# Facade painting robot

## Who needs it and why
- An integrator will fit it out for one housing owner's estate. Apartment facades there are now painted by people on ropes.
- The machine is unmanned. It hangs from the roof on wire rope, travels up and down the wall and sprays it.

## What it must do
- Work on facades up to 100 m high, at 8 m/min.
- Carry 40 litres of emulsion (60 kg, 1.5 kg/l).
- Paint a strip at least 1.35 m wide in one pass, with a wet coat of at least 200 µm.
- Keep its spray distance over the whole height.
- Catch its overspray, and need no service during a full drop.
- Let the integrator adjust the spray pattern and exchange a drive on site.

## Safety
- A failed rope or roof anchor must not drop it.
- It holds still when power fails, and can be lowered without power.
- Guards to ISO 13857.

## Site
- Outdoors, in dust and paint mist.
- 8.3 mm wire rope. Roof anchors can be set at any spacing.
- 400 V three-phase from a 32 A socket, 8 kW. The phase sequence differs from site to site.
- Paint comes from an airless pump on the ground, up to 180 bar, through a 3/8 inch hose.
- 100 m of supply cable and 100 m of full paint hose weigh 28 kg each, and hang from the machine.

## Size and mass
- At most 3.5 m long, and narrow enough to be pushed by hand through a 750 mm gap.
- Dry mass 330 kg.

## Business
- 12 a year.
- A middle-priced machine: cost matters, but less than downtime on site.
- The maker has a general machine shop with machining, sheet metal, welding, painting and assembly. Outside suppliers do castings, forgings, mouldings, gears, heat treatment, rubber and electronics.

---

## What hangs on the ropes

I start with the mass, because everything else hangs on it. My estimate in kg is frame 92, skin 23, hoists with fall arrest 107, thrust fans 30, guns 14, pump, compressor and tank 57, hood and extraction 26, controls 19, castors and rollers 9, and small items 2. That makes 379 kg dry, already over the 330 kg target. Paint adds 60 kg and the hanging lines 56 kg, so 495 kg or 4.86 kN hangs there, without the ropes' own tails.

One central rope would be simplest. But cable and hose enter about 0.72 m off the middle, and tip the body with 56 × 9.81 × 0.72 = 396 N m. A single rope opposes that only once the body hangs askew. I take two ropes 2250 mm apart, each with its own hoist, and unequal turns keep the body level. The right rope is the worse one. It takes about 190 kg of the dry mass, 25 kg of paint, 46 kg of lines and 27 kg of its own tail: 288 kg, or 2.8 kN.

## Gripping 100 m of rope

A drum on board loses on size. On a 160 mm drum 100 m of 8.3 mm rope makes 189 turns, and one layer is 1.57 m long. Several layers are shorter, but speed and pull then change from layer to layer. So the rope passes through instead. It wraps 240° round a sheave of 160 mm pitch diameter with a 24° vee, and a sprung roller pinches it where it leaves. The pinch is 670 N × 94/31 × cos 30° = 1.8 kN. I estimate that a greased rope holds 6.5 kN, and 4.8 kN when worn to 7.7 mm. Both are to be tested.

The sheave needs at most 2.83 kN × 0.08 m = 226 N m. A 1.1 kW motor gives 7.4 N m, and a 25:1 worm and a 60/17 spur stage make 7.4 × 88.2 × 0.68 = 440 N m of it. At 1420 rpm that is 16 rpm, or 8 m/min. The two 6205 bearings sit under the groove and under the gear. Rope, pinch and tooth force put at most 4.4 kN on the inner one, against a static rating of 7.8 kN.

The housings are A356 sand castings. At 24 sets a year patterns are affordable, and the ribs, rooms and bosses would be slow to mill from solid. Casting asks for 1.2° of draft, rounded corners and 3 mm of stock on the joint faces. Sheave, gear and pinion are 42CrMo4, hardened in the groove and on the teeth.

## When something lets go

A lock on the working rope would catch nothing if that rope or its anchor failed. Each end therefore has a second rope on its own anchor, 112 mm beside the first, running straight through a bought lock. It closes on overspeed or at 3° of roll, which is 2250 × tan 3° = 118 mm of drop at one end. A ballast bag keeps this rope taut.

The lock stands on a 40 mm square bar of 6061-T6 bolted to the hoist. I size it for an arrest at three times the load, 8.4 kN. At the weakest section, the fairlead's seat, the moment is 8400 × 70 × 88/130 = 398 000 N mm. With 22 × 34² / 6 = 4239 mm³ that gives 94 MPa, well under the alloy's yield of 240 MPa.

Spring-applied brakes hold 16 N m, while the load brings at most 226 / 88.2 = 2.6 N m back to the motor. A lever releases the brake by hand. The worm sticks at rest, so a hex driver through the cowl spins the shaft to start it, and a centrifugal brake then limits the speed.

## Staying on the wall

Moving the anchors 100 mm toward the wall would press the machine on it for nothing, but at the foot, where the lines lie on the ground, that is only 4.31 kN × 0.1 / 100 = 4.3 N. The four guns push back with 13 N: each passes 0.024 kg/s at 137 m/s. Two ducted fans, one at each end, do better. Each moves 4000 m³/h through 0.092 m², which is 1.2 × 1.11 × 12.1 = 16 N. Together they leave 19 N on the wall rollers. The impeller takes 450 W, or 1.5 N m at 2800 rpm, and the 0.55 kW motor gives 1.9 N m.

The hanging lines also tilt the body, more as it climbs. Fairleads take the working ropes 921 mm above the floor, well over the centre of mass, and the tank stands close to the ropes' plane.

## Paint at 100 m

A full drop lasts 12.5 min and uses 3.8 × 12.5 = 47.5 litres, more than the tank holds. Spraying straight from the ground fails too. I estimate 110 to 173 bar lost in the hose and the lift, which leaves 70 bar at best where the tips need 140. So the hose refills the tank, and a pump on board feeds the guns.

Four bought guns stand 350 mm apart with their tips 300 mm from the wall. Fans of 500 mm cover about 3 × 350 + 500 = 1550 mm. With a quarter lost, the average coat is 0.95 × 0.75 / (8 × 0.35) = 0.25 mm. The guns slide 50 mm either way on a slotted bar, and their air tubes hang slack enough to follow. At 6 bar a 32 mm piston opens each needle with 470 N, and a spring shuts it.

A welded aluminium hood surrounds the spray. Two duct fans draw at most 1100 m³/h through 0.45 m² of filter, at 0.7 m/s. What runs down the hood ends in its tray and is pumped back to the tank.

## Frame, lines and wiring

The frame is welded from 2 mm steel tube, mostly 40 × 40 mm, with laser-cut plates at both ends for hoists and fans. Cutting and folding need no tooling at 12 a year. Rivet-nut holes are drilled after welding, from one jig for each face, so the panels fit.

The supply cable hangs by a mesh grip on its sheath, whose aramid braid bears the 275 N. A phase monitor blocks the contactors on a socket with the wrong sequence, where the thrust fans would push the robot off the wall. Two pins of the plug are then turned round.

## Building and exchanging

Frame first, then end panels, fans and hoists, then pump, tank and cabinet, then the gun bar and hood from the wall side, and last the lids, outer panels and front bands. To exchange a hoist, the ropes come out, the lid comes off, and the tube that leads the rope's tail past the fan is drawn down. Then four M12 bolts from outside and four plugs free it.

## Check against the brief

- **Height and speed:** 8 m/min met by gearing. Grip over 100 m to be tested.
- **Paint carried:** just met while the body hangs level, with 598 × 254 × 266 mm = 40.4 litres under the overflow. A roll of 1° toward the overflow costs 0.8 litre and leaves 39.6: missed. The tank's top and its overflow must rise by 299 × tan 3° = 16 mm, to cover any roll up to the locks' 3°.
- **Strip and coat:** about 1550 mm gets wet, but 200 µm across 1.35 m is missed. The coat averages 250 µm, but where a perfectly even fan doesn't overlap its neighbour it would be 0.95 × 0.75 / (8 × 0.5) = 0.178 mm. Airless fans thin toward their edges: one that thins steadily lays 2 × 0.178 = 0.356 mm in its middle and, at the thinnest, 0.356 × (2 − 350/250) = 0.214 mm in the overlaps. But at the edges of a 1.35 m strip, 150 mm outside the outer guns, it lays only 0.356 × (1 − 150/250) = 0.142 mm. Larger tips and a wider gun spacing have to be worked out. As the quarter lost is a guess, 200 µm is to be tested on a trial wall.
- **Spray distance:** missed at both ends of the height. I estimate that all four rollers touch from about 30 to 60 m. At the ground the lower pair, and at 100 m the upper pair, stand up to 13 mm off. Cable and hose must enter in the plane of the working ropes, where their weight can't tilt the body, and the hoists' offset from the centre of mass has to be worked out anew. All four rollers touch only within a band of 19 × 685 / (439 × 9.81) = 3 mm of that offset, so the first robot must be hung up and trimmed. Wind isn't in these sums: the speed that lifts the rollers off has to be worked out, and set as the wind sensor's limit.
- **Overspray:** the filters hold 8 kg against an estimated 4.5 kg a drop; to be tested.
- **Adjustment and exchange:** met.
- **Failed rope or anchor:** to be tested. At five times the load I expect the end plates just to yield, so they are inspected after any arrest.
- **Power failure:** holding its height met, with 16 N m of brake against 2.6. The thrust fans stop too, so how far it then swings in wind is still to be calculated. Lowering needs someone at each hoist, in step within 118 mm, so it is to be tested. High on the facade those two could fall, so a 400 V generator of 8 kVA, which isn't in the model yet, is to come with each robot and stand ready at the supply plug, to lower both hoists together by radio. Their motors take 2 × √3 × 400 × 2.6 = 3600 VA of it. If its phase sequence isn't that of the site's socket, two pins of the plug are turned round first. Only if the cable has failed too do two rope-access workers go to the hoists, each on a working and a safety rope of their own.
- **ISO 13857:** met at the thrust fans, where slots of at most 7.6 mm stand over 20 mm from the blades, and at the extractors, with slots of 11 mm over 130 mm away. The bought motors' cowls are still to be checked.
- **Dust and mist:** to be tested.
- **Rope and paint feed:** 8.3 mm rope met. The feed valve is rated 250 bar and the hose 230, against 180 bar: met.
- **Supply:** either phase sequence, met. The large motors give 5.5 kW at the shaft, so about 8 kW drawn, to be measured.
- **Size:** 3096 mm over the fan handles and 657 mm from the swinging castors to the wall rollers, met.
- **Dry mass:** missed, 379 kg against 330 kg. The fall arrest and two complete hoists are the price. May it stay so? That is for the buyer to say.
- **Cost:** not costed.

## Open points

In the model that follows, cable and hose still enter off the ropes' plane, tank and tips are too small, and the generator is missing. That holds up its release, and so do the buyer's answer on mass and all that is still to be calculated, tested, checked, measured or costed.

design.py (build123d, millimetres) builds the pieces and their assembly, and ends with product, the parts list, where each made piece names the folder of its shop programs. Its other words: bodies: what moves as one, the first standing still; joins: how the copies of a body hold; joints: a tree, each at 0 in the pose drawn; couples: gears, screws, belts and cables; springs: their two ends; cables: drawn only; order: each copy with the way it comes from, and how far; show: about six seconds of the product at work; stands: false if it is held, hung or bolted down; mounted: what a wall, door or bench holds; carries: the load of its use; yearly: how many are made in a year; spec: the ratings, loads, sizes and flows of such a product; drives: what moves each axis; tools: tool points with their payload. Part 1 of 6:

FILE: design.py
"""Facade painting robot: it climbs two wire ropes, two fans hold it to the wall, and four airless guns paint as it descends."""

import math
from collections import namedtuple

from build123d import *


# ---- Body. X runs along the wall, +Y points at it; heights count from the floor's underside.
BASE = 1100  # the floor above the ground; ropes and supply lines are drawn short
LENGTH, DEPTH, HEIGHT = 2200, 620, 900
SHEET, THIN = 2, 1.5  # the second for the lids and the hood
SEAM = 1  # gap beside a panel
END, SIDE, TOP = LENGTH / 2 - 2 * SHEET, DEPTH / 2 - 2 * SHEET, HEIGHT - 2 * SHEET  # the frame's outer faces
SKIN = END + SHEET  # outer face of the end panels
HANDS = (-1, 1)  # left, right
CLEAR = {3: 3.4, 4: 4.5, 5: 5.5, 6: 6.6, 8: 9, 12: 13.5}  # clearance holes
PITCH = {3: 0.5, 4: 0.7, 5: 0.8, 6: 1, 8: 1.25, 12: 1.75, 16: 1.5, 20: 1.5, 22: 1.5, 24: 1.5, 25: 1.5}
LEAD_IN = 0.5
PRESS, SEAT, SLIP = 0.06, 0.012, 0.02  # on the diameter: a press fit, a bearing's seat in steel (k5, N6), a sliding fit (g6)

# ---- Frame
TUBE, TUBE_WALL, TUBE_R = 40, 2, 4
MIDDLE_POST, FRONT_POST = 100, 60  # they show beside the outer panels
SILL, HEAD = SHEET + TUBE, TOP - TUBE  # the clear opening
RAIL_Y, POST_X, FRONT_POST_X, INNER_Y = SIDE - TUBE / 2, END - TUBE / 2, END - FRONT_POST / 2, SIDE - TUBE
FLOOR_RAIL_X = 320
STIRRUP = 4  # a web, welded to the frame on all four edges
STIRRUP_X = END - STIRRUP
STIRRUP_WINDOW_Y, STIRRUP_WINDOW_Z, WINDOW_R = (-210, 210), [(370, 430), (750, 840)], 20
SIDE_WINDOWS = {-1: [((-228, -45), (82, 274)), ((150, 228), (62, 335)), ((120, 230), (470, 715))], 1: [((-228, -155), (82, 274)), ((45, 228), (62, 335))]}
HOIST_WINDOW, FAN_WINDOW, FAN_WINDOW_Y = ((-116, 110), (-124, 95)), (120, 192), 45  # the sensors' plugs stand in the first
RIVET_NUT, RIVET_NUT_HEAD, RIVET_NUT_LENGTH = 9, 11, 14  # their holes are drilled in the welded frame, from one jig for each face
WELD_NUTS, WELD_NUT_HOLE = {8: (14, 6.5, 0.9), 12: (19, 10, 1.4)}, {8: 10.5, 12: 14.8}  # DIN 929: flats, height and collar; the hole that centres the collar
CLINCH, SMALL_CLINCH, STANDOFF = 8.7, 5.4, {3: 4.2, 6: 8.7}  # the holes for M6 and M4 clinch nuts, and for standoffs
DECK, DECK_FLANGE, DECK_BACK, DECK_LIP, DECK_BEND = 500, 30, 100, 50, 4  # its two long bends take a wide die
DECK_WINDOWS = [((-945, -795), (-165, -85)), ((-1030, -640), (-35, 65)), ((360, 930), (-140, -50)), ((700, 1030), (-10, 65))]  # the upper bay breathes through them
COMB_X, COMB, COMB_FOOT, COMB_SLOT = (-820, -400, 20), (32, 155), 24, (14, 100)

# ---- Floor
FLOOR_HOLE, FLOOR_HOLE_AT = 90, (202, -144)
FLOOR_WINDOW, FLOOR_WINDOW_AT = (96, 62), (-785, -45)
DRAIN, DRAIN_AT = 22, (-950, -102)
WEEP_HOLE, WEEP_HOLES = 8, [(475, 0), (-175, -250)]
SUPPLY_AT, FEED_AT, EARTH_AT = (665, -243), (773, -243), (111, -252)
FEED_TAILS = (44, 38)  # of the hose union, below and above
TOOTHED_T, LUG_T, LUG_BARREL, LUG_REACH = 0.7, 0.8, 4.5, 20  # on the earth screws
PUMP_AT, PUMP_FEET = (-32, -150), (288, 102)
PUMP_MOTOR, PUMP_COWL, PUMP_BOX_Z = (176, 290), 80, 245  # IEC 90 L
DUCT_FEET_Y, DUCT_FEET = -158, (162, 178)

# ---- Outer panels, bands and lids
DOOR_MIDDLE, DOOR_INNER, DOOR_OUTER, DOOR_LOW, DOOR_HIGH, END_PANEL_HIGH = 532, 22, 1064, 6, 800, 892  # the outer panels drop out from under the lids
DOOR_SCREW_EDGE = 13
DOOR_SCREW_X = (DOOR_INNER + DOOR_SCREW_EDGE, DOOR_OUTER - DOOR_SCREW_EDGE)
SKIN_HOLE, SKIN_AXLE_HOLE = 7.5, 18  # over a rivet nut, and round a roller axle
RAIL_SCREW_PITCH = 270
RAIL_SCREW_X = [hand * DOOR_MIDDLE + k * RAIL_SCREW_PITCH for hand in HANDS for k in (-1.5, -0.5, 0.5, 1.5)]
SLOT, SLOT_MIDDLE, SLOT_PITCH, SLOT_TOP, SLOT_LOW, SHORT_SLOT_LOW = 56, 540, 125, 408, 120, 308
OUTLET, OUTLET_Z = 165, 155
BAND, BAND_LIP = 135, 12
LID_FLANGE, LID_NOTCH = 113, 16
END_SCREW_Y, BAND_SCREW_Z, END_SCREW_Z = 245, 90, (180, 400, 830)
AERIAL_AT = (200, -245)
WIND_AT = (250, -60)
STOP_X, KEY_SWITCH_X, BUTTON_Y, BUTTON_HOLE, CONTACTS = 480, 640, -232, 22.3, (14, 16)  # in the open on the right lid, IEC 60947-5-1
ISOLATOR, ISOLATOR_AT, ISOLATOR_SCREWS, ISOLATOR_FOOT = (110, 180, 95), (200, 600), (92, 162), 6  # on the right end
ISOLATOR_ENTRY, ISOLATOR_ENTRIES = 25, [(175, 550), (225, 550)]

# ---- On the ground
GROUND_Y, COUPLING_R = 60, 17
BREAKER, BREAKER_AT, GLAND_LENGTH = (200, 110, 90), (1080, 220), 23
PLUG_X, PLUG_R, SUPPLY_PLUG = 1300, 37, 170

# ---- Castors and wall rollers
CASTOR_X, CASTOR_Y, CASTOR_SWIVEL = 1037, 230, (28, 35, 13, 41)  # wheel and pedal sweep a radius of 96, and stay 5 behind the wall rollers
CASTOR_D, CASTOR_W, CASTOR_H, CASTOR_TRAIL, CASTOR_HUB = 125, 37, 155, 32, 44
PEDAL_ENDS, PEDAL_TREAD = (-50, 66), (26, 20)  # from the wheel's axle
CASTOR_PLATE, CASTOR_HOLES, CASTOR_T = (100, 85), (80, 60), 3
CASTOR_PAD, CASTOR_PAD_SIZE = 10, (104, 100)  # it reaches under two rails
ROLLER_D, ROLLER_W, ROLLER_OFF, ROLLER_Z = 90, 70, 12, (65, 750)
POST_SLEEVE, POST_SLEEVE_WALL = 20, 3.5
ROLLER_SHANK, ROLLER_THREAD, ROLLER_COLLAR, ROLLER_NOSE = 60, 22, 27, 5
CIRCLIP_GROOVE, CIRCLIP_T, CIRCLIP_SLOT = 19, 1.2, 1.3  # DIN 471, 20 x 1.2
WALL_Y = RAIL_Y + ROLLER_D / 2
BRUSH, TOP_BRUSH, BRUSH_W, BRUSH_HOLDER, BRUSH_SCREW_Z = 23, 10, 6, 36, (189, 449, 709)
BRUSH_CLIP_X, BRUSH_CLIP_W, BRUSH_CLIP_T = (-340, 255, 390), 16, 1
BEARINGS = {608: (8, 22, 7, 12.5), 6004: (20, 42, 12, 27), 6007: (35, 62, 14, 44), 6204: (20, 47, 14, 28.6), 6205: (25, 52, 15, 33.6), 6901: (12, 24, 6, 15.8)}  # bore, outside, width, inner ring

# ---- Hoist, about its sheave: Z points away from the body
HOIST_Y, HOIST_Z = -62, 630  # 7 outboard of the dry centre of mass: with its paint and half its cable and hose it hangs plumb, and at any height within 1.1 degrees
ROPE, ROPE_R, ROPE_Z, ROPE_TOP = 8.3, 80, 29, 2190
EXIT_ANGLE, TAIL_X = 60, -112  # the rope wraps 240 degrees
CASE_HALF, CASE_LOW, CASE_HIGH, CASE_DEEP, CASE_BACK, CASE_R = 150, -168, 151, 56, 16, 30
CASE_WALL = 22
DRAFT, ROOM_DRAFT, STOCK, CAST_WALL, EDGE_R, ROOT_R, SPOT = 1.2, 2, 3, 8, 5, 4, 2  # sand castings; a spot face is that deep
SHROUD_R, INLET, INLET_DEEP = 87, 12, 139  # 1 mm over the sheave's rim: it leads a rope's tip round, and keeps a slack rope in the groove
LEVER_ROOM, ROOM_R, CORNER_R = ((4, 130), (26, CASE_HIGH - CASE_WALL)), 12, 8.5
HOLLOWS = [((-42, 20), (-157, -97)), ((78, 118), (-157, -64))]
RELIEF, RELIEF_Z = ((-118, 118), (-52, 126)), 44  # over the sheave's rim and the guide
BACK_HOLLOWS = [((-116, -40), (-56, 62), 8), ((40, 116), (-54, 16), 8), ((-30, 66), (-88, -62), 8), ((48, 130), (60, 126), 8), ((-136, -8), (100, 140), 12), ((28, 70), (-157, -97), 46)]  # the last is the depth
CASE_DRAIN, CASE_DRAIN_Z, CASE_VENT, CASE_VENT_Z = 8, 20, (83, 115), 40
HOIST_BOLTS, BOLT_WASHER_T, BOLT_PAD_R, BOLT_PAD_Z = [(x, y) for x in (-131, 131) for y in (-149, 0)], 2.5, 13, 71
CASE_SCREWS, CASE_DOWELS, DOWEL, DOWEL_IN = [(x, y) for x in (-139, 139) for y in (-40, 100)], [(-139, 60), (139, -80)], 6, 10
DOWEL_SLOT = (7, 6.04)  # length and width: the second dowel of each pair stands in it
LID, GEAR_FLOOR, GEAR_TOP, GEAR_ROOM, PINION_ROOM, GEAR_WALL = 10, 70, 94, 96, 48, 16  # the gear case; it holds 150 g of lithium EP 1 grease
SUMP, COVER_CORNERS, COVER_LUGS = ((-46, -130), 22), [((-57, -133), 33), ((77, -133), 33), ((102, -114), 28)], [(-95, -56), (-79, -133), (120, -104)]  # centres and radii
COVER, COVER_PAD, COVER_BOSS, NIPPLE_AT = 10, 19, 28, (84, -12)
COVER_SCREW_ANGLES, COVER_DOWEL_ANGLES = range(0, 169, 42), (21, 189)
RIB_ANGLES, RIB_R, RIB_REACH, RIB_HIGH, RIB_FILLET = range(0, 181, 45), 3.5, 88, 5, 2.2
MODULE, GEAR_TEETH, PINION_TEETH, BACKLASH, PINION_ANGLE, WORM_RATIO = 3, 60, 17, 0.12, 295, 25
CENTRES = MODULE * (GEAR_TEETH + PINION_TEETH) / 2
PINION_AT = (CENTRES * math.cos(math.radians(PINION_ANGLE)), CENTRES * math.sin(math.radians(PINION_ANGLE)))
SHEAVE_D, SHEAVE_LOW, SHEAVE_RIM, SHEAVE_NECK, SHEAVE_BORE = 172, 18, 40, 100, 46
GROOVE_ANGLE, GROOVE_ROOT = 24, 142
SEAL_D, SEAL_W, SEAL_SEAT, SEAL_NOSE, SEAL_GAP = 120, 12, 12.5, 2, 3  # DIN 3760, on the sheave's neck
PILOT_ROOT, SEAT_ROOT = 1, 0.5  # corners eased for the quench
GEAR_LOW, GEAR_WEB, GEAR_HIGH, GEAR_BORE, GEAR_DISH, GEAR_BOLTS, GEAR_BOLT_COUNT, GEAR_THREAD = 72, 82, 92, 64, 150, 82, 8, 17
AXLE, AXLE_HIGH, AXLE_FLANGE, AXLE_BOLTS, SHIM = 25, 103, 5, 44, 2  # the load pin
WAVE_WASHER, WAVE_T, WAVE_HIGH = (35, 41.6), 0.5, 2
SHAFT_D, SHAFT_SHOULDER, KEY, KEY_SEAT, KEY_HUB = 25, 35, (50, 8, 7), 4, 3.3  # DIN 6885 key
WORM_Z, WORM_CENTRES, WORM_D, WORM_WHEEL_W, WORM_HUB = 196, 63, 36, 28, (40, 64)  # size 63 worm set
WORM_FLANGE, WORM_TOP, WORM_SHOULDERS, WORM_PLAY = 95, 57, (-36, 40), 0.2  # up from the wheel's axis: the motor's face, the housing's top, and the two bearings' inner faces
WORM_BOX = [((-34, -133), 32), ((77, -133), 32), ((77, -74), 32), ((-50, -58), 16)]  # the worm's housing at the parting: its corners' centres and radii
WORM_BACK, WORM_FLOOR, WORM_RIM, OIL_ROOM = 150, 162, 234, 100  # it holds 0.2 l of ISO VG 320 gear oil
WORM_ROOM, NECK_ROOM, NECK_ROOM_R = ((-55, 40), (-138, -71)), ((-57, 100), (-156, -51)), 24
FIN_X, FIN_Y, FIN_R, FIN_TOP = (106, 115), (-124, -84), 5.5, 205
OIL_SEAL, OIL_SEAL_BACK, OIL_PLUG, OIL_PLUG_AT = (52, 7), 44, (16, 21), (-22, -90)  # DIN 3760 35 x 52 x 7; DIN 908 M16 x 1.5, at the oil's level
ANVIL_WAY, END_CAP, END_CAP_WALL, END_CAP_SPOT = 32, (37, 5), 1.5, 42  # under the worm's lower bearing, shut by a rubber-covered end cap 37 x 5
CAP, CAP_SPIGOT, CAP_BOSS, CAP_DROP, CAP_SCREWS = 12, 6, (33, 22), 4, [(-48, -147), (14, -153), (90, -146), (90, -65), (-51, -61)]
BELL_NECK, BELL_FLANGE, BELL_RECESS, BELL_SEAL, BELL_BOLTS, BELL_SINK = 92, 8, 4, 28, 76, 10  # the motor flange, down from the motor's face
WORM_SCREW_Z, BELL_HOLE = 15, 7  # the hole lets a key reach the worm's set screw, and shows a leaking seal
CASE_THREAD, COVER_THREAD, CAP_THREAD = 20, 15, 14
SPOT_D = {6: 11, 8: 14, 16: 23}
PINCH_D, PINCH_W, PINCH_GROOVE, PINCH_GROOVE_R = 44, 7.5, 1, 4.5  # narrower than the vee wherever it goes
PINCH_HUB, PINCH_RIB, RIB_ROOT = 30, 18.6, 0.3  # its two bearings are pressed against a rib, which also centres the shim between them
ROLLER_SHIM, ROLLER_SHIMS, ROLLER_PLAY = 1, {608: 14, 6901: 18}, 0.1  # DIN 988; they fill the levers' slots beside the inner rings
PINCH_HUB_W = 2 * BEARINGS[6901][2] + ROLLER_SHIM
PINCH_R = ROPE_R + ROPE / 2 + PINCH_D / 2 - PINCH_GROOVE
PINCH_IN, PINCH_OUT = 3, 1.5  # the roller follows a rope from 7.3 to 8.8
LEVER_ENDS, LEVER_H, LEVER_W, LEVER_PIVOT, LEVER_SLOT = (-42, 76), 25, 25, -31, (48, PINCH_HUB_W + 2 * ROLLER_SHIM + ROLLER_PLAY)
LEVER_PIN, LEVER_PIN_HEAD, PIN_PLAY, PIN_LOW, PIN_DEEP, STOP_ARM = 10, 18, 0.04, 4, 7, 90
STOP_PIN_LENGTH, STOP_PIN_WALL, STOP_PIN_TAPER, STOP_PIN_SLOT = 40, 2, 2.2, 1.2  # ISO 8752
PINCH_SEAT, PINCH_COLLAR, PINCH_TAIL = 0.01, (15, 3), 10  # k5 in the 6901s
SPRING_SEAT, SPRING_POCKET = (63, 5), 22.5  # on the lever
SPRING_D, SPRING_WIRE, SPRING_COILS, SPRING_FREE, SPRING_FITTED = 22, 4, 12, 88, 70  # 670 N
PLUG, PLUG_LENGTH = 24, 30
BUSH, BUSH_BORE, BUSH_FLANGE, BUSH_RIM, BUSH_BELL, ROPE_HOLE = 18, 10, 26, 5, 2, 24
GUIDE_D, GUIDE_WALL, GUIDE_BEND, GUIDE_BELL, GUIDE_PLAY, GUIDE_TILT = 15, 2, 60, 14, 0.4, 11
GUIDE_RISE, GUIDE_MOUTH, GUIDE_END_Y, GUIDE_LEVEL_Y, GUIDE_SCREW_Y = 35, 50, -62, -78, 40  # the first two count along the rope from the pinch
GUIDE_SCREW = 16
STRIPPER_T, STRIPPER_R, STRIPPER_TIP, STRIPPER_RAMP = 4, 72, 12, 75
STRIPPER_BACK, STRIPPER_SCREWS, STRIPPER_ROOM = [(-24, 96), (-66, 96), (-66, 68), (-30, 55)], [(-40, 88), (-58, 80)], ((-70, 20), (40, 100))
CHANNEL, CHANNEL_Z, CHANNEL_Y = 14, 22, (-149, -55)
TAIL_TUBE_WALL, TAIL_TUBE_BELL, TAIL_TUBE, TAIL_SEAT, TAIL_SCREW_Y = 3, 16, 340, 18.2, -157
WHEEL_D, WHEEL_W, WHEEL_HUB, WHEEL_LOW, WHEEL_ROOM, WHEEL_SCREW_Z, KEY_HOLE = 55, 12, 20, 12, 60, 19, 6
WHEEL_AT = (TAIL_X + (ROPE + WHEEL_D) / 2, -100)
KEEPER_AT = (TAIL_X - (ROPE + BEARINGS[608][1]) / 2, WHEEL_AT[1])
KEEPER_ENDS, KEEPER_H, KEEPER_PIVOT, KEEPER_SLOT, KEEPER_PIN, KEEPER_GAPS, KEEPER_ROOM_Y = (-35, 30), 16, -26, (28, BEARINGS[608][2] + 2 * ROLLER_SHIM + ROLLER_PLAY), 24, (6, 3), (-139, -58)
KEEPER_SPRING_X, KEEPER_POCKET = 22, (8.5, 10)
KEEPER_SPRING_D, KEEPER_WIRE, KEEPER_COILS, KEEPER_FREE, KEEPER_FITTED = 8, 0.8, 7, 24, KEEPER_POCKET[1] + KEEPER_GAPS[0]  # 20 N on the wheel
ENCODER_D, ENCODER_LENGTH, ENCODER_SPIGOT, ENCODER_SHAFT, ENCODER_BOLTS = 40, 30, 20, 8, 54
SOCKET, SOCKET_Z, SENSOR_PLUG, POWER_SOCKET, POWER_PLUG, PLUG_GAP = (12, 10), -22, 36, (23, 14), 46, 2  # M12 and M23 connectors
LOCK_BOLT_X, LOCK_THREAD, LOCK_FOOT, LOCK = (-122, -10), 26, 12, ((-26, 45), 42, 140)
MOTOR_GLAND, LIMIT_GLAND = (183, -143), (183, -176)
Motor = namedtuple("Motor", "flange flange_t bolts thread spigot spigot_h shaft shaft_length key key_top key_length body length cowl box_top box")
HOIST_MOTOR = Motor(140, 14, 115, 8, 95, 3, 24, 50, 8, 15, 40, 170, 300, 125, 134, 98)  # IEC 90 B14 with brake
HAND_HEX, HAND_HEX_DEEP, COWL_HOLE = 6, 10, 8  # a hex driver turns the hoist motor's shaft through its cowl
FAN_MOTOR = Motor(105, 11, 85, 6, 70, 2.5, 14, 30, 5, 9, 20, 138, 213, 55, 112, 94)  # IEC 71 B14

# ---- Fall arrest, in the hoist's axes: each lock runs on a safety rope with an anchor of its own
LOCK_OFFSET = LOCK_BOLT_X[1] - LOCK_BOLT_X[0]  # between the two ropes: one bolt pitch, so the lock's inner bolt goes through its arm into the case
ARM, ARM_END, BUSH_ROOM = 40, 18, (BUSH_FLANGE + 2, BUSH_RIM + 1)  # square bar; the room over a rope bush's flange
FAIRLEAD_D, FAIRLEAD_HIGH, FAIRLEAD_SPIGOT = 26, 100, 32
TAIL_GUIDE_AT, TAIL_GUIDE_ENDS, TAIL_GUIDE, TAIL_GUIDE_SCREW_X = (-232, -280), (-15, 82), (40, 20), (46, 72)  # it leads the safety rope past the fan's foot and the castor
WEIGHT_D, WEIGHT_FILL, WEIGHT_NECK, WEIGHT_RING, WEIGHT_HIGH, WEIGHT_Z = 180, 260, (40, 330), (20, 3), 360, 150  # it hangs clear of the ground

# ---- Thrust fan, about its middle: Z points at the wall, X away from the body
FAN_X, FAN_Y, FAN_Z = 1320, {-1: 18, 1: -92}, 178
DRUM_D, DRUM_LENGTH, DRUM_T, RIM = 344, 360, 1.2, 8
DRUM_INSIDE = DRUM_D / 2 - DRUM_T
FOOT_PITCH, FOOT_W, FOOT_SPAN, FOOT_BOLTS = 235, 40, 300, 220
FOOT_X = SKIN - FAN_X
FOOT_TIP = -math.sqrt((DRUM_D / 2) ** 2 - (FOOT_SPAN / 2 - SHEET) ** 2)
HANDLE_PITCH, HANDLE_H, HANDLE_W, HANDLE_T = 170, 56, 26, 16
GUARD_Z, GUARD_BAND, GUARD_PLAY, GUARD_WIRE, GUARD_PITCH, GUARD_RINGS, GUARD_SCREWS = 164, 14, 0.6, 2.5, 10, 14, (30, 150, 270)  # ISO 13857: slots under 8, blades over 20 behind
SPIDER_Z, SPIDER_T, SPIDER_HUB, SPIDER_ARM = 75, 3, 116, 36
FAN_CABLE_Z = -40
HUB_D, HUB_RIM, HUB_BOSS, HUB_WEB, HUB_HIGH = 120, 8, 34, (21, 31), 60  # from the shaft's shoulder; the boss is 1 longer than the shaft, so the screw clamps it
BLADES, BLADE_T, BLADE_LEAD, BLADE_CAMBER, BLADE_ROOT, BLADE_TIP, BLADE_R, BLADE_Z = 7, 4, 400, 0.05, 50, 92, 164, 40  # 4000 m3/h for 450 W

# ---- Spray side
GUN_X, GUN_Z, GUN_D, GUN_BACK, GUN_FRONT, GUN_INLET = (-525, -175, 175, 525), 430, 44, -166, -46, -146  # lengths count from the tip
GUN_PORT, GUN_SEAT, PISTON = 5, -24, (-160, -154)
TIP_Y, NEEDLE_LIFT, NOSE, NOSE_PITCH = WALL_Y - 300, 3, 22.2, 1.814  # 7/8-14 guard thread
NOZZLE_TWIST = 8  # the spray fans overlap by 30 % without meeting
GUN_SLIDE, SLOT_COVER = 50, (250, 60, 10)  # either way
BAR_Y, BAR_TOP, BAR_HALF, BAR_BOLT_X, WASHER_T = -75, 400, 1050, (1000, 1030), 1.6
TEE_MOUTH, TEE_LIP, TEE_ROOM, TEE_SIDE, TEE_DEEP, BAR_CORE = 8.1, 4.5, 20, 7, 12.2, 6.8  # stock profile 40 x 40, slot 8
BAR_LOW = BAR_TOP - TUBE
BRACKET, BRACKET_T, BRACKET_SLOT = (100, 60, 50), 4, 26
CLAMP, CLAMP_R, CLAMP_BOLTS, CLAMP_GAP = (76, 30), 2, 60, 2
MANIFOLD, MANIFOLD_LOW, MANIFOLD_BORE, MANIFOLD_BORE_Z, MANIFOLD_BOLT_X = (170, 40, 50), 342, 10, 20, 40
PORT_X, STUD, PORT_DEEP, G14, G38, G_PITCH = (-56, -22, 22, 56), 12, 14, 13.157, 16.662, 1.337  # G1/4 and G3/8
G12, G34, G34_PITCH = 20.955, 26.441, 1.814  # G1/2 and G3/4
PAINT_Y = TIP_Y + GUN_INLET
VALVE_X, VALVE_BOLT_X, VALVE_FOOT = (-36, -12, 12, 36), 65, 10
AIR_SAG = 50  # the pilot tubes hang so far under the guns' ports, and leave them their slide
HOOD_PLAY, HOOD_BEND = 4, 3  # the hood's room to the rails; its long bends take a wide die
HOOD_X, HOOD_LOW, HOOD_LEDGE, HOOD_HIGH, HOOD_FRONT, HOOD_GUN_HOLE = 1030, SILL + HOOD_PLAY, DECK - 10, HEAD - HOOD_PLAY, SIDE - 2, 36  # 24 clear of each rear post
HOOD_SCREW_X, HOOD_SCREW_Z, HOOD_SCREW_HOLE, HOOD_WASHER, FLANGE_SLOT = (-900, -300, 300, 900), 530, 12, (6.4, 25, 3), (15, 10)
FILTER, FILTER_X, FILTER_LOW, FILTER_FRAME, FILTER_POCKET = (592, 48, 287), (-700, 0, 700), 108, 12, 250  # EN 15805 half size
FILTER_WINDOW, FILTER_BOX_DEEP = (FILTER[0] - 2 * FILTER_FRAME, FILTER[2] - 2 * FILTER_FRAME), FILTER[1] + 2 + THIN
PLENUM_Y, PLENUM_TOP, SUCTION_AT, SUCTION_SENSOR = 110, FILTER_LOW + FILTER[2] + 2, (765, 300), (40, 45)
TRAY_LIP, TRAY_LEFT, TRAY_FULL = 60, 3, 30  # the depth that the return pump leaves, and the depth at which the switch stops the work
BRIDGE_X, BRIDGE_W, BRIDGE_Z, BRIDGE_HOLES, DIP_D, DIP_TOP = 350, 84, 100, [(-22, 130), (0, 160), (22, 130)], 20, 40  # for overflow, lance and switch
OVERFLOW_END, LANCE_AT, TRAY_SWITCH_AT = [(BRIDGE_X + x, y) for x, y in BRIDGE_HOLES]
HOSE_HOLE, LEAD_HOLE, TRAY_LEAD_Z = 25, 16, 472
RETURN_PUMP_AT, RETURN_FEET, RETURN_FOOT, RETURN_AXIS, RETURN_END = (550, 34), (120, 84), 4, 56, 80
RETURN_HEAD, RETURN_PORTS, RETURN_PORT_Z = -100, 50, 125
DUCT, DUCT_BODY, DUCT_HUB = 160, 180, 70
DUCT_SPIGOT, DUCT_PLAY = 15, 6  # its reach into the hood, and the room round it
DUCT_FLANGE, COLLAR_T, COLLAR_SET = 200, 20, 14  # foam; it still seals with the hood 6 off the axis and 2 off its depth
DUCT_ROTOR_Y, DUCT_GUARD_RINGS = -155, range(14, 67, 13)  # ISO 13857: slots of 11, blades over 130 behind both guards
TANK, TANK_AT, TANK_T = (600, 256, 290), (-170, -44), 1.2  # 40 l to the overflow; it stands near the plane of the ropes, so its level hardly tilts the body
TANK_PLATE, TANK_FEET = (664, 264), (636, 210)  # its bottom stands out for the seams and the screws
TANK_OUTLET, FEED_RISER, RETURN_RISER, SENSOR_RISER = (100, -150), (214, -240), (190, -215), (235, -196)
OVERFLOW_RISER, LANCE_RISER, RETURN_LEAD_RISER = (OVERFLOW_END[0], 20), (LANCE_AT[0], RETURN_PUMP_AT[1] + RETURN_PORTS / 2), (660, -15)
TANK_PORT_Z, OVERFLOW_Z, HOSE_TAIL, TAIL_BORE = 750, 772, (13, 28), 10
TANK_CAP, FILLER, FILLER_WALL = (-110, 0), (104, 125), 2  # DN 100 tube, DIN 11850
TANK_PROBE, PROBE_SOCKET, PROBE_HEAD, PROBE_ROD, SPOUT, SPOUT_BORE = (250, -40), (27, 15), 20, 270, 20, 19
FILLER_AT = (TANK_AT[0] + TANK_CAP[0], TANK_AT[1] + TANK_CAP[1])
COCK, COCK_Z, PRIME_AT = 54, DECK - 6, (215, 170)
FEED_VALVE, FEED_CYLINDER, FEED_PILOT, FEED_AIR_Z = (32, 62, 85), (44, 76, 38), (30, 22, 82), 70
COMPRESSOR_AT, COMPRESSOR_FEET, AIR_RISER, COMPRESSOR_RISER = (-870, -135), (220, 120), (-670, -166), (-640, -196)
STOP_RISER, LEAD_PAIR = (1066, BUTTON_Y), 6  # a hoist's encoder and load pin share a grommet
FINDER, FINDER_BRACKET = (84, 50, 60), (35, 60, 85)

# ---- Cabinet
CABINET, CABINET_X, CABINET_BACK, CABINET_LIP, CABINET_END_LIP = (760, 220, 340), 645, -30, 24, 14
GASKET, GASKET_SET, GASKET_SPACER = 6, 4, 10  # spacers stop the cover at a third of squeeze
COVER_EARTH, COVER_FLANGE = (-132, -50), 16
CABINET_FRONT, CABINET_MIDDLE = CABINET_BACK - CABINET[1], DECK + CABINET[2] / 2
CABINET_FEET = [(x, y) for x in (-330, 330) for y in (-120, -70)]
CABINET_SCREWS = [(x, z) for x in range(-340, 341, 170) for z in (-156, 156)]
PLATE, PLATE_T, PLATE_GAP, PLATE_SCREWS = (724, 280), 3, 10, (700, 250)
PLATE_Y = CABINET_BACK - PLATE_GAP - PLATE_T
LANE_Y, ENTRY_PITCH, ENTRY_PLATE, ENTRY_SCREWS = -196, 24, (690, 52, 8), (672, 36)
LEADS = {"wind": 5, "tray": 5, "aerial": 5, "level": 5, "return pump": 6, "gun valves": 6, "compressor": 8, "left motor": 9, "left limit": 5, "left load": 5, "left encoder": 5,
         "left fan": 8, "finder": 5, "left extractor": 6, "pressure": 5, "pump": 10, "earth": 4, "right extractor": 6, "suction": 5, "feed valve": 5, "right fan": 8, "supply": 14,
         "right limit": 5, "right motor": 9, "right load": 5, "right encoder": 5, "stop": 8}  # the cables' diameters, from left to right
ENTRY_X = {name: (k - (len(LEADS) - 1) / 2) * ENTRY_PITCH for k, name in enumerate(LEADS)}
TERMINAL_Z, DEVICE_Z, INVERTER_X, INVERTER, INVERTER_SCREWS = -85, 52, (-294, 301), (72, 142, 128), 154  # on the mounting plate
RAILS = {"Terminal rail": (0, TERMINAL_Z, 690), "Device rail": (110, DEVICE_Z, 300)}  # x, z, length; 35 x 7.5 top-hat rail
DEVICES = {"Radio receiver": ((-21.5,), 35, 90, 60), "Power supply": ((22,), 50, 125, 113), "Safety relay": ((59,), 22.5, 100, 114), "Fan starter": ((82, 105), 22.5, 100, 114),
           "Pump starter": ((128,), 22.5, 100, 114), "Motor relay": ((147, 161.5), 14, 80, 94), "Contactor": ((191.5, 237), 45, 78, 86)}  # places, width, height, depth
MONITOR_X, MONITOR = 334, (17.5, 90, 66)  # the phase monitor, at the terminal rail's right end
BOARD, BOARD_R, BOARD_X, BOARD_T, BOARD_GAP = (200, 120), 2, -146, 1.6, 9
BOARD_SCREWS = [(x, y) for x in (-95, 0, 95) for y in (-55, 55)]

# ---- The cabinet's fan
COOLER_S = 120  # side of the square frame
COOLER_T = 25  # depth of the frame
COOLER_P = 105  # pitch of the four screw holes
COOLER_HOLE = 4.3  # screw hole
COOLER_FL = 4  # thickness of each of the two flanges
COOLER_BORE = 115.6  # air duct's inner diameter
COOLER_HUB = 42  # rotor hub's diameter
COOLER_BLADES = 7  # blades
COOLER_ARMS = 4  # struts that hold the motor
COOLER_ARM = 3.4  # depth of the struts
COOLER_WIRE = 1.5  # lead's outer diameter
COOLER_AT, GRILLE, GRILLE_T, GRILLE_FLANGE = (-112, 0), 124, 9, 2.5  # on the cabinet's ends
COOLER_SCREWS = (COOLER_P, COOLER_P)

ON = (Align.CENTER, Align.CENTER, Align.MIN)
CUT = Mode.SUBTRACT
WAYS = {"+x": (1, 0, 0), "-x": (-1, 0, 0), "+y": (0, 1, 0), "-y": (0, -1, 0), "+z": (0, 0, 1), "-z": (0, 0, -1)}
OUTWARD = {-1: "-x", 1: "+x"}


# ---------------------------------------------------------------- Features


def facing(x, y, z, way="+z"):
    """A place whose Z axis points that way."""
    return Location(Plane((x, y, z), (0, WAYS[way][0], 0) if "x" in way else (1, 0, 0), WAYS[way]))


def at(x=0, y=0, z=0, way="+z"):
    """The same on the robot, which hangs above the ground."""
    return facing(x, y, BASE + z, way)


def grid(size, about=(0, 0)):
    return [(about[0] + i * size[0] / 2, about[1] + j * size[1] / 2) for i in HANDS for j in HANDS]


def ring(d, count, start=0):
    return [(d / 2 * math.cos(a), d / 2 * math.sin(a)) for a in (math.radians(start + k * 360 / count) for k in range(count))]


def rod(d, low, high, mode=Mode.ADD):
    with Locations((0, 0, low)):
        Cylinder(d / 2, high - low, align=ON, mode=mode)


def block(x, y, z, mode=Mode.ADD):
    with Locations((sum(x) / 2, sum(y) / 2, sum(z) / 2)):
        Box(abs(x[1] - x[0]), abs(y[1] - y[0]), abs(z[1] - z[0]), mode=mode)


def hexagon(flats, low, high, mode=Mode.ADD):
    with BuildSketch(Plane.XY.offset(low), mode=Mode.PRIVATE) as outline:
        RegularPolygon(flats / 2, 6, major_radius=False)
    add(extrude(outline.sketch, high - low, mode=Mode.PRIVATE), mode=mode)


def holes(d, places):
    """Round holes in a sketch."""
    with Locations(*places):
        Circle(d / 2, mode=CUT)


def patch(x, y, r=0, mode=Mode.ADD):
    """A rectangle in a sketch, from edge to edge."""
    with Locations((sum(x) / 2, sum(y) / 2)):
        if r:
            RectangleRounded(abs(x[1] - x[0]), abs(y[1] - y[0]), r, mode=mode)
        else:
            Rectangle(abs(x[1] - x[0]), abs(y[1] - y[0]), mode=mode)


def polar(r, angle):
    return (r * math.cos(math.radians(angle)), r * math.sin(math.radians(angle)))


def belted(*circles):
    """In a sketch, all that a belt round these circles (centre, radius) encloses; they are listed anticlockwise."""
    points = []
    for (a, near), (b, far) in zip(circles, circles[1:] + circles[:1]):
        span = Vector(b) - Vector(a)
        out = span.normalized().rotate(Axis.Z, -math.degrees(math.acos((near - far) / span.length)))
        points += [Vector(a) + out * near, Vector(b) + out * far]
        with Locations(a):
            Circle(near)
    Polygon(*points, align=None)


def drilled(d, depth):
    """A blind hole down from z = 0, with the drill's point."""
    rod(d, -depth, 0, CUT)
    with Locations(facing(0, 0, -depth, "-z")):
        Cone(d / 2, 0, 0.3 * d, align=ON, mode=CUT)


def bored(d, depth):
    """A seat down from z = 0, with its lead-in."""
    turned([(0, -depth), (d, -depth), (d, -LEAD_IN), (d + 2 * LEAD_IN, 0), (0, 0)], CUT)


def slotted(length, width, depth):
    """A slot along X, down from z = 0, with its lead-in."""
    for wider, deep, taper in ((0, depth, 0), (2 * LEAD_IN, LEAD_IN, 45)):
        with BuildSketch(mode=Mode.PRIVATE) as outline:
            SlotOverall(length + wider, width + wider)
        add(extrude(outline.sketch, -deep, taper=taper, mode=Mode.PRIVATE), mode=CUT)


def tapped(d, depth, pitch=None):
    """A blind thread down from z = 0; its core hole goes three pitches deeper."""
    pitch = pitch or PITCH[d]
    rod(d, -depth, 0, CUT)
    drilled(d - pitch, depth + 3 * pitch)


def folded(path, t=SHEET, r=None):
    """The section of a folded sheet: the metal lies left of the path, and the bends have an inside radius of r, or of one thickness if none is given."""
    path = [Vector(p) for p in path]
    ways = [(b - a).normalized() for a, b in zip(path, path[1:])]
    lefts = [Vector(-w.Y, w.X) * t for w in ways]
    other = [p + n for p, n in zip(path, [lefts[0], *(a + b for a, b in zip(lefts, lefts[1:])), lefts[-1]])]
    with BuildSketch() as section:
        Polygon(*path, *other[::-1], align=None)
        for k, (a, b) in enumerate(zip(ways, ways[1:]), 1):
            inner, outer = (other[k], path[k]) if a.cross(b).Z > 0 else (path[k], other[k])
            fillet(section.vertices().sort_by_distance(outer)[0], (r or t) + t)
            fillet(section.vertices().sort_by_distance(inner)[0], r or t)
    return section.sketch


def fold(plane, path, low, high, t=SHEET, r=None):
    """That section on a plane, drawn out from low to high along the plane's normal."""
    extrude(plane.offset(low) * folded(path, t, r), high - low, dir=plane.z_dir)


def broken(profile, size=LEAD_IN):
    """A turned profile (diameter, z), run anticlockwise round the metal, with its square outer corners chamfered."""
    points, out = [Vector(d / 2, z) for d, z in profile], []
    for a, b, c in zip(points[-1:] + points, points, points[1:] + points[:1]):
        u, v = (b - a).normalized(), (c - b).normalized()
        out += [b - u * size, b + v * size] if u.cross(v).Z > 0.999 and b.X > 0 else [b]
    return [(round(2 * p.X, 3), round(p.Y, 3)) for p in out]


def turned(profile, mode=Mode.ADD):
    with BuildSketch(Plane.XZ, mode=Mode.PRIVATE) as section:
        Polygon(*[(d / 2, z) for d, z in profile], align=None)
    add(revolve(section.sketch, Axis.Z, mode=Mode.PRIVATE), mode=mode)


def boxed(x, y, r):
    """The four corner circles of a rounded rectangle."""
    return [((x[0] + r, y[0] + r), r), ((x[1] - r, y[0] + r), r), ((x[1] - r, y[1] - r), r), ((x[0] + r, y[1] - r), r)]


def grown(circles, by):
    return [(centre, r + by) for centre, r in circles]


def lean(height):
    """How far a cast wall leans in over that height."""
    return height * math.tan(math.radians(DRAFT))


def mound(circles, base, tip, edge=0, foot=None, draft=DRAFT):
    """A cast body or room, belted round the circles at its base and drafted toward its tip, with that edge radius. At the height foot a fillet runs it into a plate."""
    with BuildPart() as body:
        for by, height in [(0, abs(tip - base))] + ([(ROOT_R + 0.5, foot - base)] if foot else []):
            with BuildSketch(Plane.XY.offset(base)):
                if len(circles) > 1:
                    belted(*grown(circles, by))
                else:
                    with Locations(circles[0][0]):
                        Circle(circles[0][1] + by)
            extrude(amount=height, taper=draft)
        if foot:
            fillet(body.faces().filter_by(Plane.XY).sort_by(Axis.Z)[1].inner_wires()[0].edges(), ROOT_R)
        if edge:
            fillet(body.edges().group_by(Axis.Z)[-1], edge)
        if tip < base:
            mirror(about=Plane.XY.offset(base), mode=Mode.REPLACE)
    return body.part


def cast_room(circles, mouth, floor):
    return mound(circles, mouth, floor, ROOT_R, draft=ROOM_DRAFT)


def faced(low, high):
    """A casting's stock is milled off below and above."""
    block((-2 * CASE_HALF, 2 * CASE_HALF), (2 * CASE_LOW, 2 * CASE_HIGH), (low, high), Mode.INTERSECT)


def spot_faced(d, places, face, thick, hole=None):
    """Holes for screws of that size through a cast plate, with a machined seat for each head."""
    with Locations(*[(x, y, face) for x, y in places]):
        rod(SPOT_D[d], -SPOT, ROOT_R, CUT)
        rod(hole or CLEAR[d], -thick, 0, CUT)


def tooth_gaps(count, low, high):
    """Involute spur teeth, 20 degrees, cut into a blank; the first tooth lies on +X."""
    pitch, pressure = MODULE * count / 2, math.radians(20)
    base, root, over = pitch * math.cos(pressure), pitch - 1.25 * MODULE, pitch + 1.1 * MODULE
    involute = lambda r: math.tan(a := math.acos(min(base / r, 1))) - a
    half = lambda r: math.pi / count - (math.pi * MODULE / 2 - BACKLASH) / (2 * pitch) - involute(pitch) + involute(r)
    point = lambda r, a: (r * math.cos(a), r * math.sin(a))
    start, foot = root + 0.5 * MODULE, 0.2 * MODULE / root  # the hob's rounded tip leaves the fillet between them
    with BuildSketch(mode=Mode.PRIVATE) as gap:
        with BuildLine():
            for s in HANDS:
                Spline(*[point(r, s * half(r)) for r in (start + (over - start) * k / 5 for k in range(6))])
                ThreePointArc(point(start, s * half(start)), point(root + 0.1 * MODULE, 2 * s * foot), point(root, s * foot))
            ThreePointArc(point(root, -foot), point(root, 0), point(root, foot))
            ThreePointArc(point(over, -half(over)), point(over, 0), point(over, half(over)))
        make_face()
    with Locations((0, 0, low)), PolarLocations(0, count, 180 / count):
        add(extrude(gap.sketch, high - low, dir=(0, 0, 1), mode=Mode.PRIVATE), mode=CUT)


# ---------------------------------------------------------------- Frame


def tube(length, width=TUBE):
    """Hollow section along Z, about its middle."""
    with BuildSketch(mode=Mode.PRIVATE) as section:
        RectangleRounded(width, TUBE, TUBE_R)
        RectangleRounded(width - 2 * TUBE_WALL, TUBE - 2 * TUBE_WALL, TUBE_R - TUBE_WALL, mode=CUT)
    extrude(section.sketch, length / 2, both=True)


def rivet_nut_holes(places):
    with Locations(*places):
        CounterSinkHole(RIVET_NUT / 2, RIVET_NUT_HEAD / 2, 2 * TUBE_WALL, 90)


POST_MIDDLE = (SILL + HEAD) / 2
RAIL_NUTS = [facing(0, -TUBE / 2, x, "-y") for x in RAIL_SCREW_X]
RAIL_SIDE_NUTS = [facing(-TUBE / 2, 0, x, "-x") for x in RAIL_SCREW_X]
FRONT_POST_NUTS = [facing(DOOR_SCREW_X[1] - FRONT_POST_X, -TUBE / 2, 0, "-y")]
MIDDLE_POST_NUTS = [facing(hand * DOOR_SCREW_X[0], -TUBE / 2, 0, "-y") for hand in HANDS]
REAR_POST_NUTS = [facing(0, TUBE / 2, z - POST_MIDDLE, "+y") for z in BRUSH_SCREW_Z]


def make_rail():
    with BuildPart() as rail:
        tube(2 * END)
        rivet_nut_holes(RAIL_NUTS)
    return rail.part


def make_top_rear_rail():
    with BuildPart() as rail:
        tube(2 * END)
        rivet_nut_holes(RAIL_NUTS + RAIL_SIDE_NUTS)
    return rail.part


def make_cross_rail():
    with BuildPart() as rail:
        tube(2 * INNER_Y)
    return rail.part


def make_front_post():
    with BuildPart() as post:
        tube(HEAD - SILL, FRONT_POST)
        rivet_nut_holes(FRONT_POST_NUTS)
    return post.part

def make_middle_post():
    with BuildPart() as post:
        tube(HEAD - SILL, MIDDLE_POST)
        rivet_nut_holes(MIDDLE_POST_NUTS)
    return post.part


def make_rear_post():
    with BuildPart() as post:
        tube(HEAD - SILL)
        rivet_nut_holes(REAR_POST_NUTS)
        with Locations(*[facing(0, 0, z - POST_MIDDLE, "+x") for z in ROLLER_Z]):
            Cylinder(POST_SLEEVE / 2, 2 * TUBE, mode=CUT)
    return post.part


def make_post_sleeve():
    """Welded through a rear post and ground flush, so that a roller axle's nut doesn't crush the tube."""
    with BuildPart() as spacer:
        rod(POST_SLEEVE, 0, TUBE)
        rod(POST_SLEEVE - 2 * POST_SLEEVE_WALL, 0, TUBE, CUT)
    return spacer.part


DUCT_SCREWS = [p for hand in HANDS for p in grid(DUCT_FEET, (hand * DOOR_MIDDLE, DUCT_FEET_Y))]


def make_floor():
    with BuildPart() as floor:
        with BuildSketch():
            RectangleRounded(2 * (END - SHEET), 2 * (SIDE - SHEET), 3)
            holes(FLOOR_HOLE, [FLOOR_HOLE_AT])  # the paint filter drains here
            with Locations(FLOOR_WINDOW_AT):
                RectangleRounded(*FLOOR_WINDOW, 2, mode=CUT)  # the range finder looks down
            holes(DRAIN, [DRAIN_AT])
            holes(WEEP_HOLE, WEEP_HOLES)
            holes(25.5, [SUPPLY_AT])
            holes(22.5, [FEED_AT])
            holes(CLEAR[6], [*DUCT_SCREWS, *grid(PUMP_FEET, PUMP_AT), EARTH_AT])
        extrude(amount=SHEET)
    return floor.part


def make_castor_pad():
    with BuildPart() as pad:
        with BuildSketch():
            RectangleRounded(*CASTOR_PAD_SIZE, 6)
            holes(8, grid(CASTOR_HOLES))  # M8
        extrude(amount=-CASTOR_PAD)
    return pad.part


def on_end(hand, places):
    """Places on a hoist, as y and z on that end of the body."""
    return [(HOIST_Y + hand * x, HOIST_Z + y) for x, y in places]


def foot_bolts(hand):
    return grid((FOOT_PITCH, FOOT_BOLTS), (FAN_Y[hand], FAN_Z))


def tail_guide_screws(hand):
    return on_end(hand, [(TAIL_GUIDE_AT[0] + x, TAIL_GUIDE_AT[1]) for x in TAIL_GUIDE_SCREW_X])


def end_glands(hand):
    """Thread and place of the glands for the hoist motor, the limit switch and the fan."""
    return list(zip((20, 16, 16), [*on_end(hand, [MOTOR_GLAND, LIMIT_GLAND]), (FAN_Y[hand] + FAN_CABLE_Z, FAN_Z)]))


BAND_SCREWS = [(s * END_SCREW_Y, BAND_SCREW_Z) for s in HANDS]
END_SCREWS = [(s * END_SCREW_Y, z) for s in HANDS for z in END_SCREW_Z]


def stirrup(hand):
    """The plate that closes an end of the frame and carries a hoist and a fan."""
    with BuildPart() as plate:
        with BuildSketch(Plane.YZ):
            patch((-INNER_Y, INNER_Y), (SILL, HEAD))
            for window in (*[(STIRRUP_WINDOW_Y, z) for z in STIRRUP_WINDOW_Z], *SIDE_WINDOWS[hand]):
                patch(*window, WINDOW_R, CUT)
            patch(*zip(*on_end(hand, zip(*HOIST_WINDOW))), 12, CUT)
            with Locations((FAN_Y[hand] + FAN_WINDOW_Y, FAN_Z)):
                RectangleRounded(*FAN_WINDOW, WINDOW_R, mode=CUT)
            holes(WELD_NUT_HOLE[12], on_end(hand, HOIST_BOLTS))
            holes(CLEAR[8], foot_bolts(hand))
            holes(6, BAND_SCREWS + END_SCREWS + tail_guide_screws(hand))  # M6
            for thread, place in end_glands(hand):
                holes(thread, [place])
            if hand > 0:
                holes(ISOLATOR_ENTRY, ISOLATOR_ENTRIES)
                holes(4, grid(ISOLATOR_SCREWS, ISOLATOR_AT))  # M4
        extrude(amount=hand * STIRRUP)
    return plate.part


def make_left_stirrup():
    return stirrup(-1)


def make_right_stirrup():
    return stirrup(1)


TANK_SCREWS = grid(TANK_FEET, TANK_AT)
HOIST_RISERS = [(hand * (END + SOCKET_Z), HOIST_Y - hand * LEAD_PAIR / 2) for hand in HANDS]
GROMMETS = {HOSE_HOLE: [FEED_RISER, RETURN_RISER, OVERFLOW_RISER, LANCE_RISER, *HOIST_RISERS], 30: [SENSOR_RISER],
            LEAD_HOLE: [AIR_RISER, COMPRESSOR_RISER, STOP_RISER, RETURN_LEAD_RISER]}
RETURN_SCREWS = grid(RETURN_FEET, RETURN_PUMP_AT)


def make_deck():
    """The middle post carries its front edge, and the hood its back edge."""
    with BuildPart() as deck:
        fold(Plane.YZ, [(DECK_BACK - SHEET, DECK_LIP), (DECK_BACK - SHEET, 0), (-INNER_Y, 0), (-INNER_Y, -DECK_FLANGE)], -STIRRUP_X, STIRRUP_X, r=DECK_BEND)
        with BuildSketch():
            with Locations((CABINET_X, LANE_Y)):
                RectangleRounded(ENTRY_PLATE[0] + 4, ENTRY_PLATE[1] + 4, 5)
            for window in DECK_WINDOWS:
                patch(*window, WINDOW_R)
            with Locations(*grid(COMPRESSOR_FEET, COMPRESSOR_AT), *[(CABINET_X + x, y) for x, y in CABINET_FEET]):
                Circle(CLEAR[6] / 2)
            for d, places in [*GROMMETS.items(), (40, [TANK_OUTLET]), (CLINCH, RETURN_SCREWS + TANK_SCREWS)]:
                with Locations(*places):
                    Circle(d / 2)
        extrude(amount=-SHEET, mode=CUT)
        with Locations(*[facing(x, DECK_BACK, HOOD_SCREW_Z - DECK, "+y") for x in HOOD_SCREW_X]):
            Hole(CLINCH / 2, SHEET)
    return deck.part


def make_cable_comb():
    with BuildPart() as comb:
        fold(Plane.XZ, [(COMB_FOOT, 0), (0, 0), (0, -COMB[1])], -COMB[0] / 2, COMB[0] / 2)
        with BuildSketch(Plane.YZ):
            with Locations((0, COMB_SLOT[1] / 2 + 12 - COMB[1])):
                SlotOverall(*COMB_SLOT[::-1], rotation=90)
        extrude(amount=SHEET, mode=CUT)
    return comb.part


def make_bar_bracket():
    reach, width, leg = BRACKET
    with BuildPart() as bracket:
        fold(Plane.XZ, [(0, -leg), (0, 0), (-reach, 0)], -width / 2, width / 2, BRACKET_T)
        with BuildSketch():
            with Locations(*[(x - STIRRUP_X, 0) for x in BAR_BOLT_X]):
                SlotOverall(BRACKET_SLOT, CLEAR[6], rotation=90)  # sets the tips' distance from the wall
        extrude(amount=-BRACKET_T, mode=CUT)
    return bracket.part


FINDER_SCREWS = [(s * 15, 50) for s in HANDS]


def make_finder_bracket():
    foot, width, high = FINDER_BRACKET
    with BuildPart() as bracket:
        fold(Plane.XZ, [(-foot, 0), (0, 0), (0, high)], -width / 2, width / 2)
        with Locations(*[facing(0, y, z, "+x") for y, z in FINDER_SCREWS]):
            Hole(CLEAR[4] / 2, SHEET)
    return bracket.part


# ---------------------------------------------------------------- Skin


def make_outer_panel():
    """Drawn as the right one; the left one is the same sheet, turned over."""
    with BuildPart() as panel:
        with BuildSketch(Plane.XZ):
            patch((DOOR_INNER, DOOR_OUTER), (DOOR_LOW, DOOR_HIGH), 3)
            for k in (-2.5, -1.5, -0.5, 0.5, 1.5, 2.5):
                x = SLOT_MIDDLE + k * SLOT_PITCH
                patch((x - SLOT / 2, x + SLOT / 2), (SLOT_LOW if abs(k) > 1 else SHORT_SLOT_LOW, SLOT_TOP), 3, CUT)
            holes(OUTLET, [(DOOR_MIDDLE, OUTLET_Z)])
            holes(SKIN_HOLE, [(x, POST_MIDDLE) for x in DOOR_SCREW_X])
            holes(SKIN_HOLE, [(x, SILL - TUBE / 2) for x in RAIL_SCREW_X if x > 0])
        extrude(amount=SHEET)
    return panel.part


def make_front_band():
    half = DOOR_MIDDLE - SEAM
    with BuildPart() as band:
        fold(Plane.YZ, [(0, BAND), (0, -SHEET), (BAND_LIP, -SHEET)], -half, half)
        with BuildSketch(Plane.XZ):
            with Locations((0, OUTLET_Z)):
                Circle(OUTLET / 2)
            with Locations(*[(x - DOOR_MIDDLE, SILL - TUBE / 2) for x in RAIL_SCREW_X if x > 0]):
                Circle(SKIN_HOLE / 2)
        extrude(amount=-SHEET, mode=CUT)
    return band.part


def end_band(hand):
    path = [(hand * (DOOR_OUTER + SEAM - END), -DEPTH / 2), (hand * SHEET, -DEPTH / 2), (hand * SHEET, SIDE)]
    with BuildPart() as band:
        fold(Plane.XY, path[::hand], -SHEET, BAND)
        with BuildSketch(Plane.YZ):
            for d, places in ((CLEAR[6], BAND_SCREWS), (CLEAR[8], [p for p in foot_bolts(hand) if p[1] < BAND]), (SKIN_AXLE_HOLE, [(RAIL_Y, ROLLER_Z[0])])):
                with Locations(*places):
                    Circle(d / 2)
        extrude(amount=hand * SHEET, mode=CUT)
    return band.part


def make_left_end_band():
    return end_band(-1)


def make_right_end_band():
    return end_band(1)


def end_panel(hand):
    with BuildPart() as panel:
        with BuildSketch(Plane.YZ):
            patch((-SIDE, SIDE), (BAND + SEAM, END_PANEL_HIGH), 2)
            patch((HOIST_Y - CASE_HALF - SEAM, HOIST_Y + CASE_HALF + SEAM), (HOIST_Z + CASE_LOW - SEAM, HOIST_Z + CASE_HIGH + SEAM), CASE_R - STOCK, CUT)
            holes(CLEAR[6], END_SCREWS + tail_guide_screws(hand))
            holes(CLEAR[8], [p for p in foot_bolts(hand) if p[1] > BAND])
            holes(SKIN_AXLE_HOLE, [(RAIL_Y, ROLLER_Z[1])])
            for thread, place in end_glands(hand):
                holes(thread + 0.5, [place])
            if hand > 0:
                holes(ISOLATOR_ENTRY, ISOLATOR_ENTRIES)
                holes(CLEAR[4], grid(ISOLATOR_SCREWS, ISOLATOR_AT))
        extrude(amount=hand * SHEET)
    return panel.part


def make_left_end_panel():
    return end_panel(-1)


def make_right_end_panel():
    return end_panel(1)


def lid(hand):
    corner = LENGTH / 2 - 2 * SHEET
    path = [(hand * LENGTH / 2, SHEET - LID_FLANGE), (hand * LENGTH / 2, THIN), (hand * (corner - TUBE), THIN)]
    with BuildPart() as cover:
        fold(Plane.YZ, [(SIDE, THIN), (-DEPTH / 2, THIN), (-DEPTH / 2, SHEET - LID_FLANGE)], *sorted((hand * SEAM, hand * corner)), THIN)
        fold(Plane.XZ, path[::hand], -SIDE, SIDE, THIN)
        with BuildSketch():
            with Locations(*[(x, s * RAIL_Y) for x in RAIL_SCREW_X if hand * x > 0 for s in HANDS]):
                Circle(SKIN_HOLE / 2)
            if hand > 0:
                with Locations(AERIAL_AT, WIND_AT):
                    Circle(16.5 / 2)
                with Locations((STOP_X, BUTTON_Y), (KEY_SWITCH_X, BUTTON_Y)):
                    Circle(BUTTON_HOLE / 2)
            else:
                with Locations(FILLER_AT):
                    Circle(FILLER[0] / 2 + 4)
        extrude(amount=SHEET, mode=CUT)
        with BuildSketch(Plane.YZ.offset(hand * SKIN)):  # notches over the end panel's top screws
            for s in HANDS:
                SlotCenterPoint((s * END_SCREW_Y, SHEET - LID_FLANGE), (s * END_SCREW_Y, END_SCREW_Z[-1] - TOP), LID_NOTCH)
        extrude(amount=hand * SHEET, mode=CUT)
    return cover.part


def make_left_lid():
    return lid(-1)


def make_right_lid():
    return lid(1)


# ---------------------------------------------------------------- Hoist

LID_FACE, COVER_FACE, PAD_FACE = CASE_DEEP + LID, GEAR_TOP + COVER, GEAR_TOP + COVER_PAD
ENCODER_EARS = ring(ENCODER_BOLTS, 2, 30)  # clear of its socket
ENCODER_SCREWS = [(WHEEL_AT[0] + x, WHEEL_AT[1] + y) for x, y in ENCODER_EARS]
AXLE_SCREWS = [(s * AXLE_BOLTS / 2, 0) for s in HANDS]
WORM_X, CAP_FACE = PINION_AT[0] - WORM_CENTRES, WORM_RIM + CAP
WORM_MOUTH, WORM_FOOT = facing(WORM_X, PINION_AT[1] + WORM_TOP, WORM_Z, "+y"), facing(WORM_X, PINION_AT[1] - WORM_TOP, WORM_Z, "-y")
WORM_SEATS = [(BEARINGS[6007][1], WORM_TOP - WORM_SHOULDERS[1] + WORM_PLAY), (BEARINGS[6204][1], WORM_TOP - WORM_SHOULDERS[0] + BEARINGS[6204][2])]  # diameter, depth
